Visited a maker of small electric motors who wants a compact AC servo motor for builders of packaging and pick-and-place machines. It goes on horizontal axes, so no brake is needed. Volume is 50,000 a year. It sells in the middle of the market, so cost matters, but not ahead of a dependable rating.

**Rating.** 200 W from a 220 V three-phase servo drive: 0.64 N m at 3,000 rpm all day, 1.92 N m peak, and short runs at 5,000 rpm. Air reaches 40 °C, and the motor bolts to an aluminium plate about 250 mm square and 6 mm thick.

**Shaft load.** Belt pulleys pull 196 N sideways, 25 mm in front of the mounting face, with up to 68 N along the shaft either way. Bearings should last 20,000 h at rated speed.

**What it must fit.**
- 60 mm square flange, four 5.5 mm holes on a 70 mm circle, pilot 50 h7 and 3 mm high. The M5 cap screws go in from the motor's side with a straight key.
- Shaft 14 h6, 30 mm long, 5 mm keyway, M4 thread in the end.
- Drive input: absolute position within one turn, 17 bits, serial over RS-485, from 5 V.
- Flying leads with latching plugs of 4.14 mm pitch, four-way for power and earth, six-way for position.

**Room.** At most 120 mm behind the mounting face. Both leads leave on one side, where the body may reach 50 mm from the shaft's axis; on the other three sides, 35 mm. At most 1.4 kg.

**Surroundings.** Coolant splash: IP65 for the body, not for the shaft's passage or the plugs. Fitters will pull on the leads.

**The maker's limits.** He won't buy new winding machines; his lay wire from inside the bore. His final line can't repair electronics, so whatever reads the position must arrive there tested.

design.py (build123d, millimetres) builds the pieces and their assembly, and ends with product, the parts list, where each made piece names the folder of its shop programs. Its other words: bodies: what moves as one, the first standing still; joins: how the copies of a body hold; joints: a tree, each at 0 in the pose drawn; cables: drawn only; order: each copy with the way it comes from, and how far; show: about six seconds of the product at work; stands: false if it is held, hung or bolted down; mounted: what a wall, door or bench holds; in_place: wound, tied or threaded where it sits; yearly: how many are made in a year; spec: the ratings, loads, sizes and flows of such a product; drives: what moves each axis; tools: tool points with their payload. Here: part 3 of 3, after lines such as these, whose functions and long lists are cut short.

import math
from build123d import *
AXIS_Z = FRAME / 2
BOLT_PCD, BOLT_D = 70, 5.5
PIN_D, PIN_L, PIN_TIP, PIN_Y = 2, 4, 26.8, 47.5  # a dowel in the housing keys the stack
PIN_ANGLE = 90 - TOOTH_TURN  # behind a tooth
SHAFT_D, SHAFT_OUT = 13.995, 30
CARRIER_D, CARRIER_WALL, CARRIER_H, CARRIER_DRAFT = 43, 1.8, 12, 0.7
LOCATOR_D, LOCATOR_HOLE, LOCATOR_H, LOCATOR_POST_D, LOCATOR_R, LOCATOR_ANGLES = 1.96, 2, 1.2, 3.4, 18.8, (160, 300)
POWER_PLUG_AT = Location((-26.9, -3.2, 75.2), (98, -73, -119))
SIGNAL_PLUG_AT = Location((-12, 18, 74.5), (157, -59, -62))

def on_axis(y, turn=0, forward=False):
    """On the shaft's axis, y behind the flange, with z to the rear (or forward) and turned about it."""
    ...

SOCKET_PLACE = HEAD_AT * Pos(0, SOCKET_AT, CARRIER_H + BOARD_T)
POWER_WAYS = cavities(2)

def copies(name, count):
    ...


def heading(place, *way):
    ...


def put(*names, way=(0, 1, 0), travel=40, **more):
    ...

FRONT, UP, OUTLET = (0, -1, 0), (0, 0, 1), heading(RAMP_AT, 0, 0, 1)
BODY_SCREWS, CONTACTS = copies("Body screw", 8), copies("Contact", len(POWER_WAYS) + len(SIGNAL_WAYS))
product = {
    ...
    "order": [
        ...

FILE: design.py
        {"group": "emitter", "steps": [
            {"put": ["Emitter board-1"]},
            put("Emitter-1", travel=5),
            put("Link pin-1", "Link pin-2", travel=5)]},
        {"group": "reader", "steps": [
            {"put": ["Encoder board-1"]},
            put("Optical sensor-1", way=FRONT, travel=5),
            put("Encoder socket-1", travel=5)]},
        # The reading head is soldered, washed and tested on the bench, and comes off the motor again with its two screws
        {"group": "head", "steps": [{"put": ["Encoder carrier-1"]}, put("@emitter", way=FRONT, travel=15), put("@reader", travel=10)]},
        # The encoder lead comes finished, with clamp, bush and ferrule on it; its inner plug goes in through the outlet first
        {"group": "cover", "steps": [
            {"put": ["Encoder cover-1"]},
            put("Encoder ferrule-1", way=OUTLET, travel=15),
            put("Encoder bush-1", way=OUTLET, travel=10),
            put("Encoder clamp-1", way=OUTLET, travel=10),
            put(*copies("Clamp screw", 2), way=OUTLET, travel=10)]},
        {"put": ["Housing-1"]},
        put("Stator pin-1", way=heading(on_axis(PIN_Y, PIN_ANGLE), 1, 0, 0), travel=10),
        put("@stator", travel=55),
        # The power lead goes in now, while its phases can be soldered through the open rear end
        put("Gasket-1", way=UP, travel=10),
        put("Lead guard-1", way=UP, travel=10),
        put("Earth washer-1", way=UP, travel=10),
        put("Earth lug-1", way=UP, travel=10),
        put("Earth screw-1", way=UP, travel=10),
        put("Power bush-1", way=UP, travel=10),
        put("Power cover-1", way=UP, travel=15),
        put(*copies("Outlet screw", 2), way=UP, travel=15),
        put("@front", way=FRONT, travel=85),
        put(*BODY_SCREWS[:4], way=FRONT, travel=20),
        put("@rear", travel=25),
        put(*BODY_SCREWS[4:], travel=20),
        # The shaft's end is gauged from the shield's face, and the shim picked that leaves the disc its gap within 0.05
        put("Hub shim-1", travel=5),
        put("Encoder hub-1", travel=15),
        put("Hub screw-1", travel=15),
        # The disc floats on its glue and is nudged under a camera, with the shaft turning, until its tracks run true within 0.005
        put("Code disc-1", travel=10),
        {"put": ["@head"], "path": [[0, LOCATOR_H + 0.1, 0], [0, 0, CARRIER_D]]},
        put(*copies("Encoder screw", 2), travel=20),
        # A turn against a master encoder puts the electrical zero and the error that is left into the EEPROM
        put("Inner plug-1", way=heading(SOCKET_PLACE, 0, 1, 0), travel=8),
        put("@cover", travel=30),
        put(*copies("Cover screw", 4), travel=30),
        {"put": ["Power sleeve-1", "Encoder sleeve-1", "Wire marker-1"], "in_place": "threaded"},
        {"group": "power plug", "steps": [
            {"put": ["Power plug-1"]},
            put(*CONTACTS[:len(POWER_WAYS)], way=heading(POWER_PLUG_AT, 0, 0, -1), travel=25)]},
        {"group": "encoder plug", "steps": [
            {"put": ["Encoder plug-1"]},
            put(*CONTACTS[len(POWER_WAYS):], way=heading(SIGNAL_PLUG_AT, 0, 0, -1), travel=25)]},
        put("@encoder plug", way=UP),
        put("@power plug", way=UP),
        {"put": ["Cable tie-1"], "in_place": "tied"},
    ],
    "show": [
        {"move": {"shaft": 90}, "seconds": 0.8},
        {"move": {"shaft": 180}, "seconds": 0.8},
        {"move": {"shaft": -180}, "seconds": 1.4},
        {"move": {"shaft": 1080}, "seconds": 3, "steady": True},
    ],
    "spec": {
        "grams": 1200,
        "volts": 220,
        "watts": 200,  # at the shaft
        "ip": 65,  # the body only, not the shaft's passage or the plugs
        "mates": [["Front shield-1", f"PCD {BOLT_PCD}"]],
        "loads": [
            {"on": "Shaft-1", "newtons": 196, "way": [0, 0, -1], "at": [0, -25, AXIS_Z]},
            {"on": "Shaft-1", "newtons": 68, "way": [0, 1, 0], "at": [0, -SHAFT_OUT, AXIS_Z]},
            {"joint": "shaft", "newton_metres": 1.92},
        ],
    },
    "stands": False,
    "mounted": ["Front shield-1"],
}
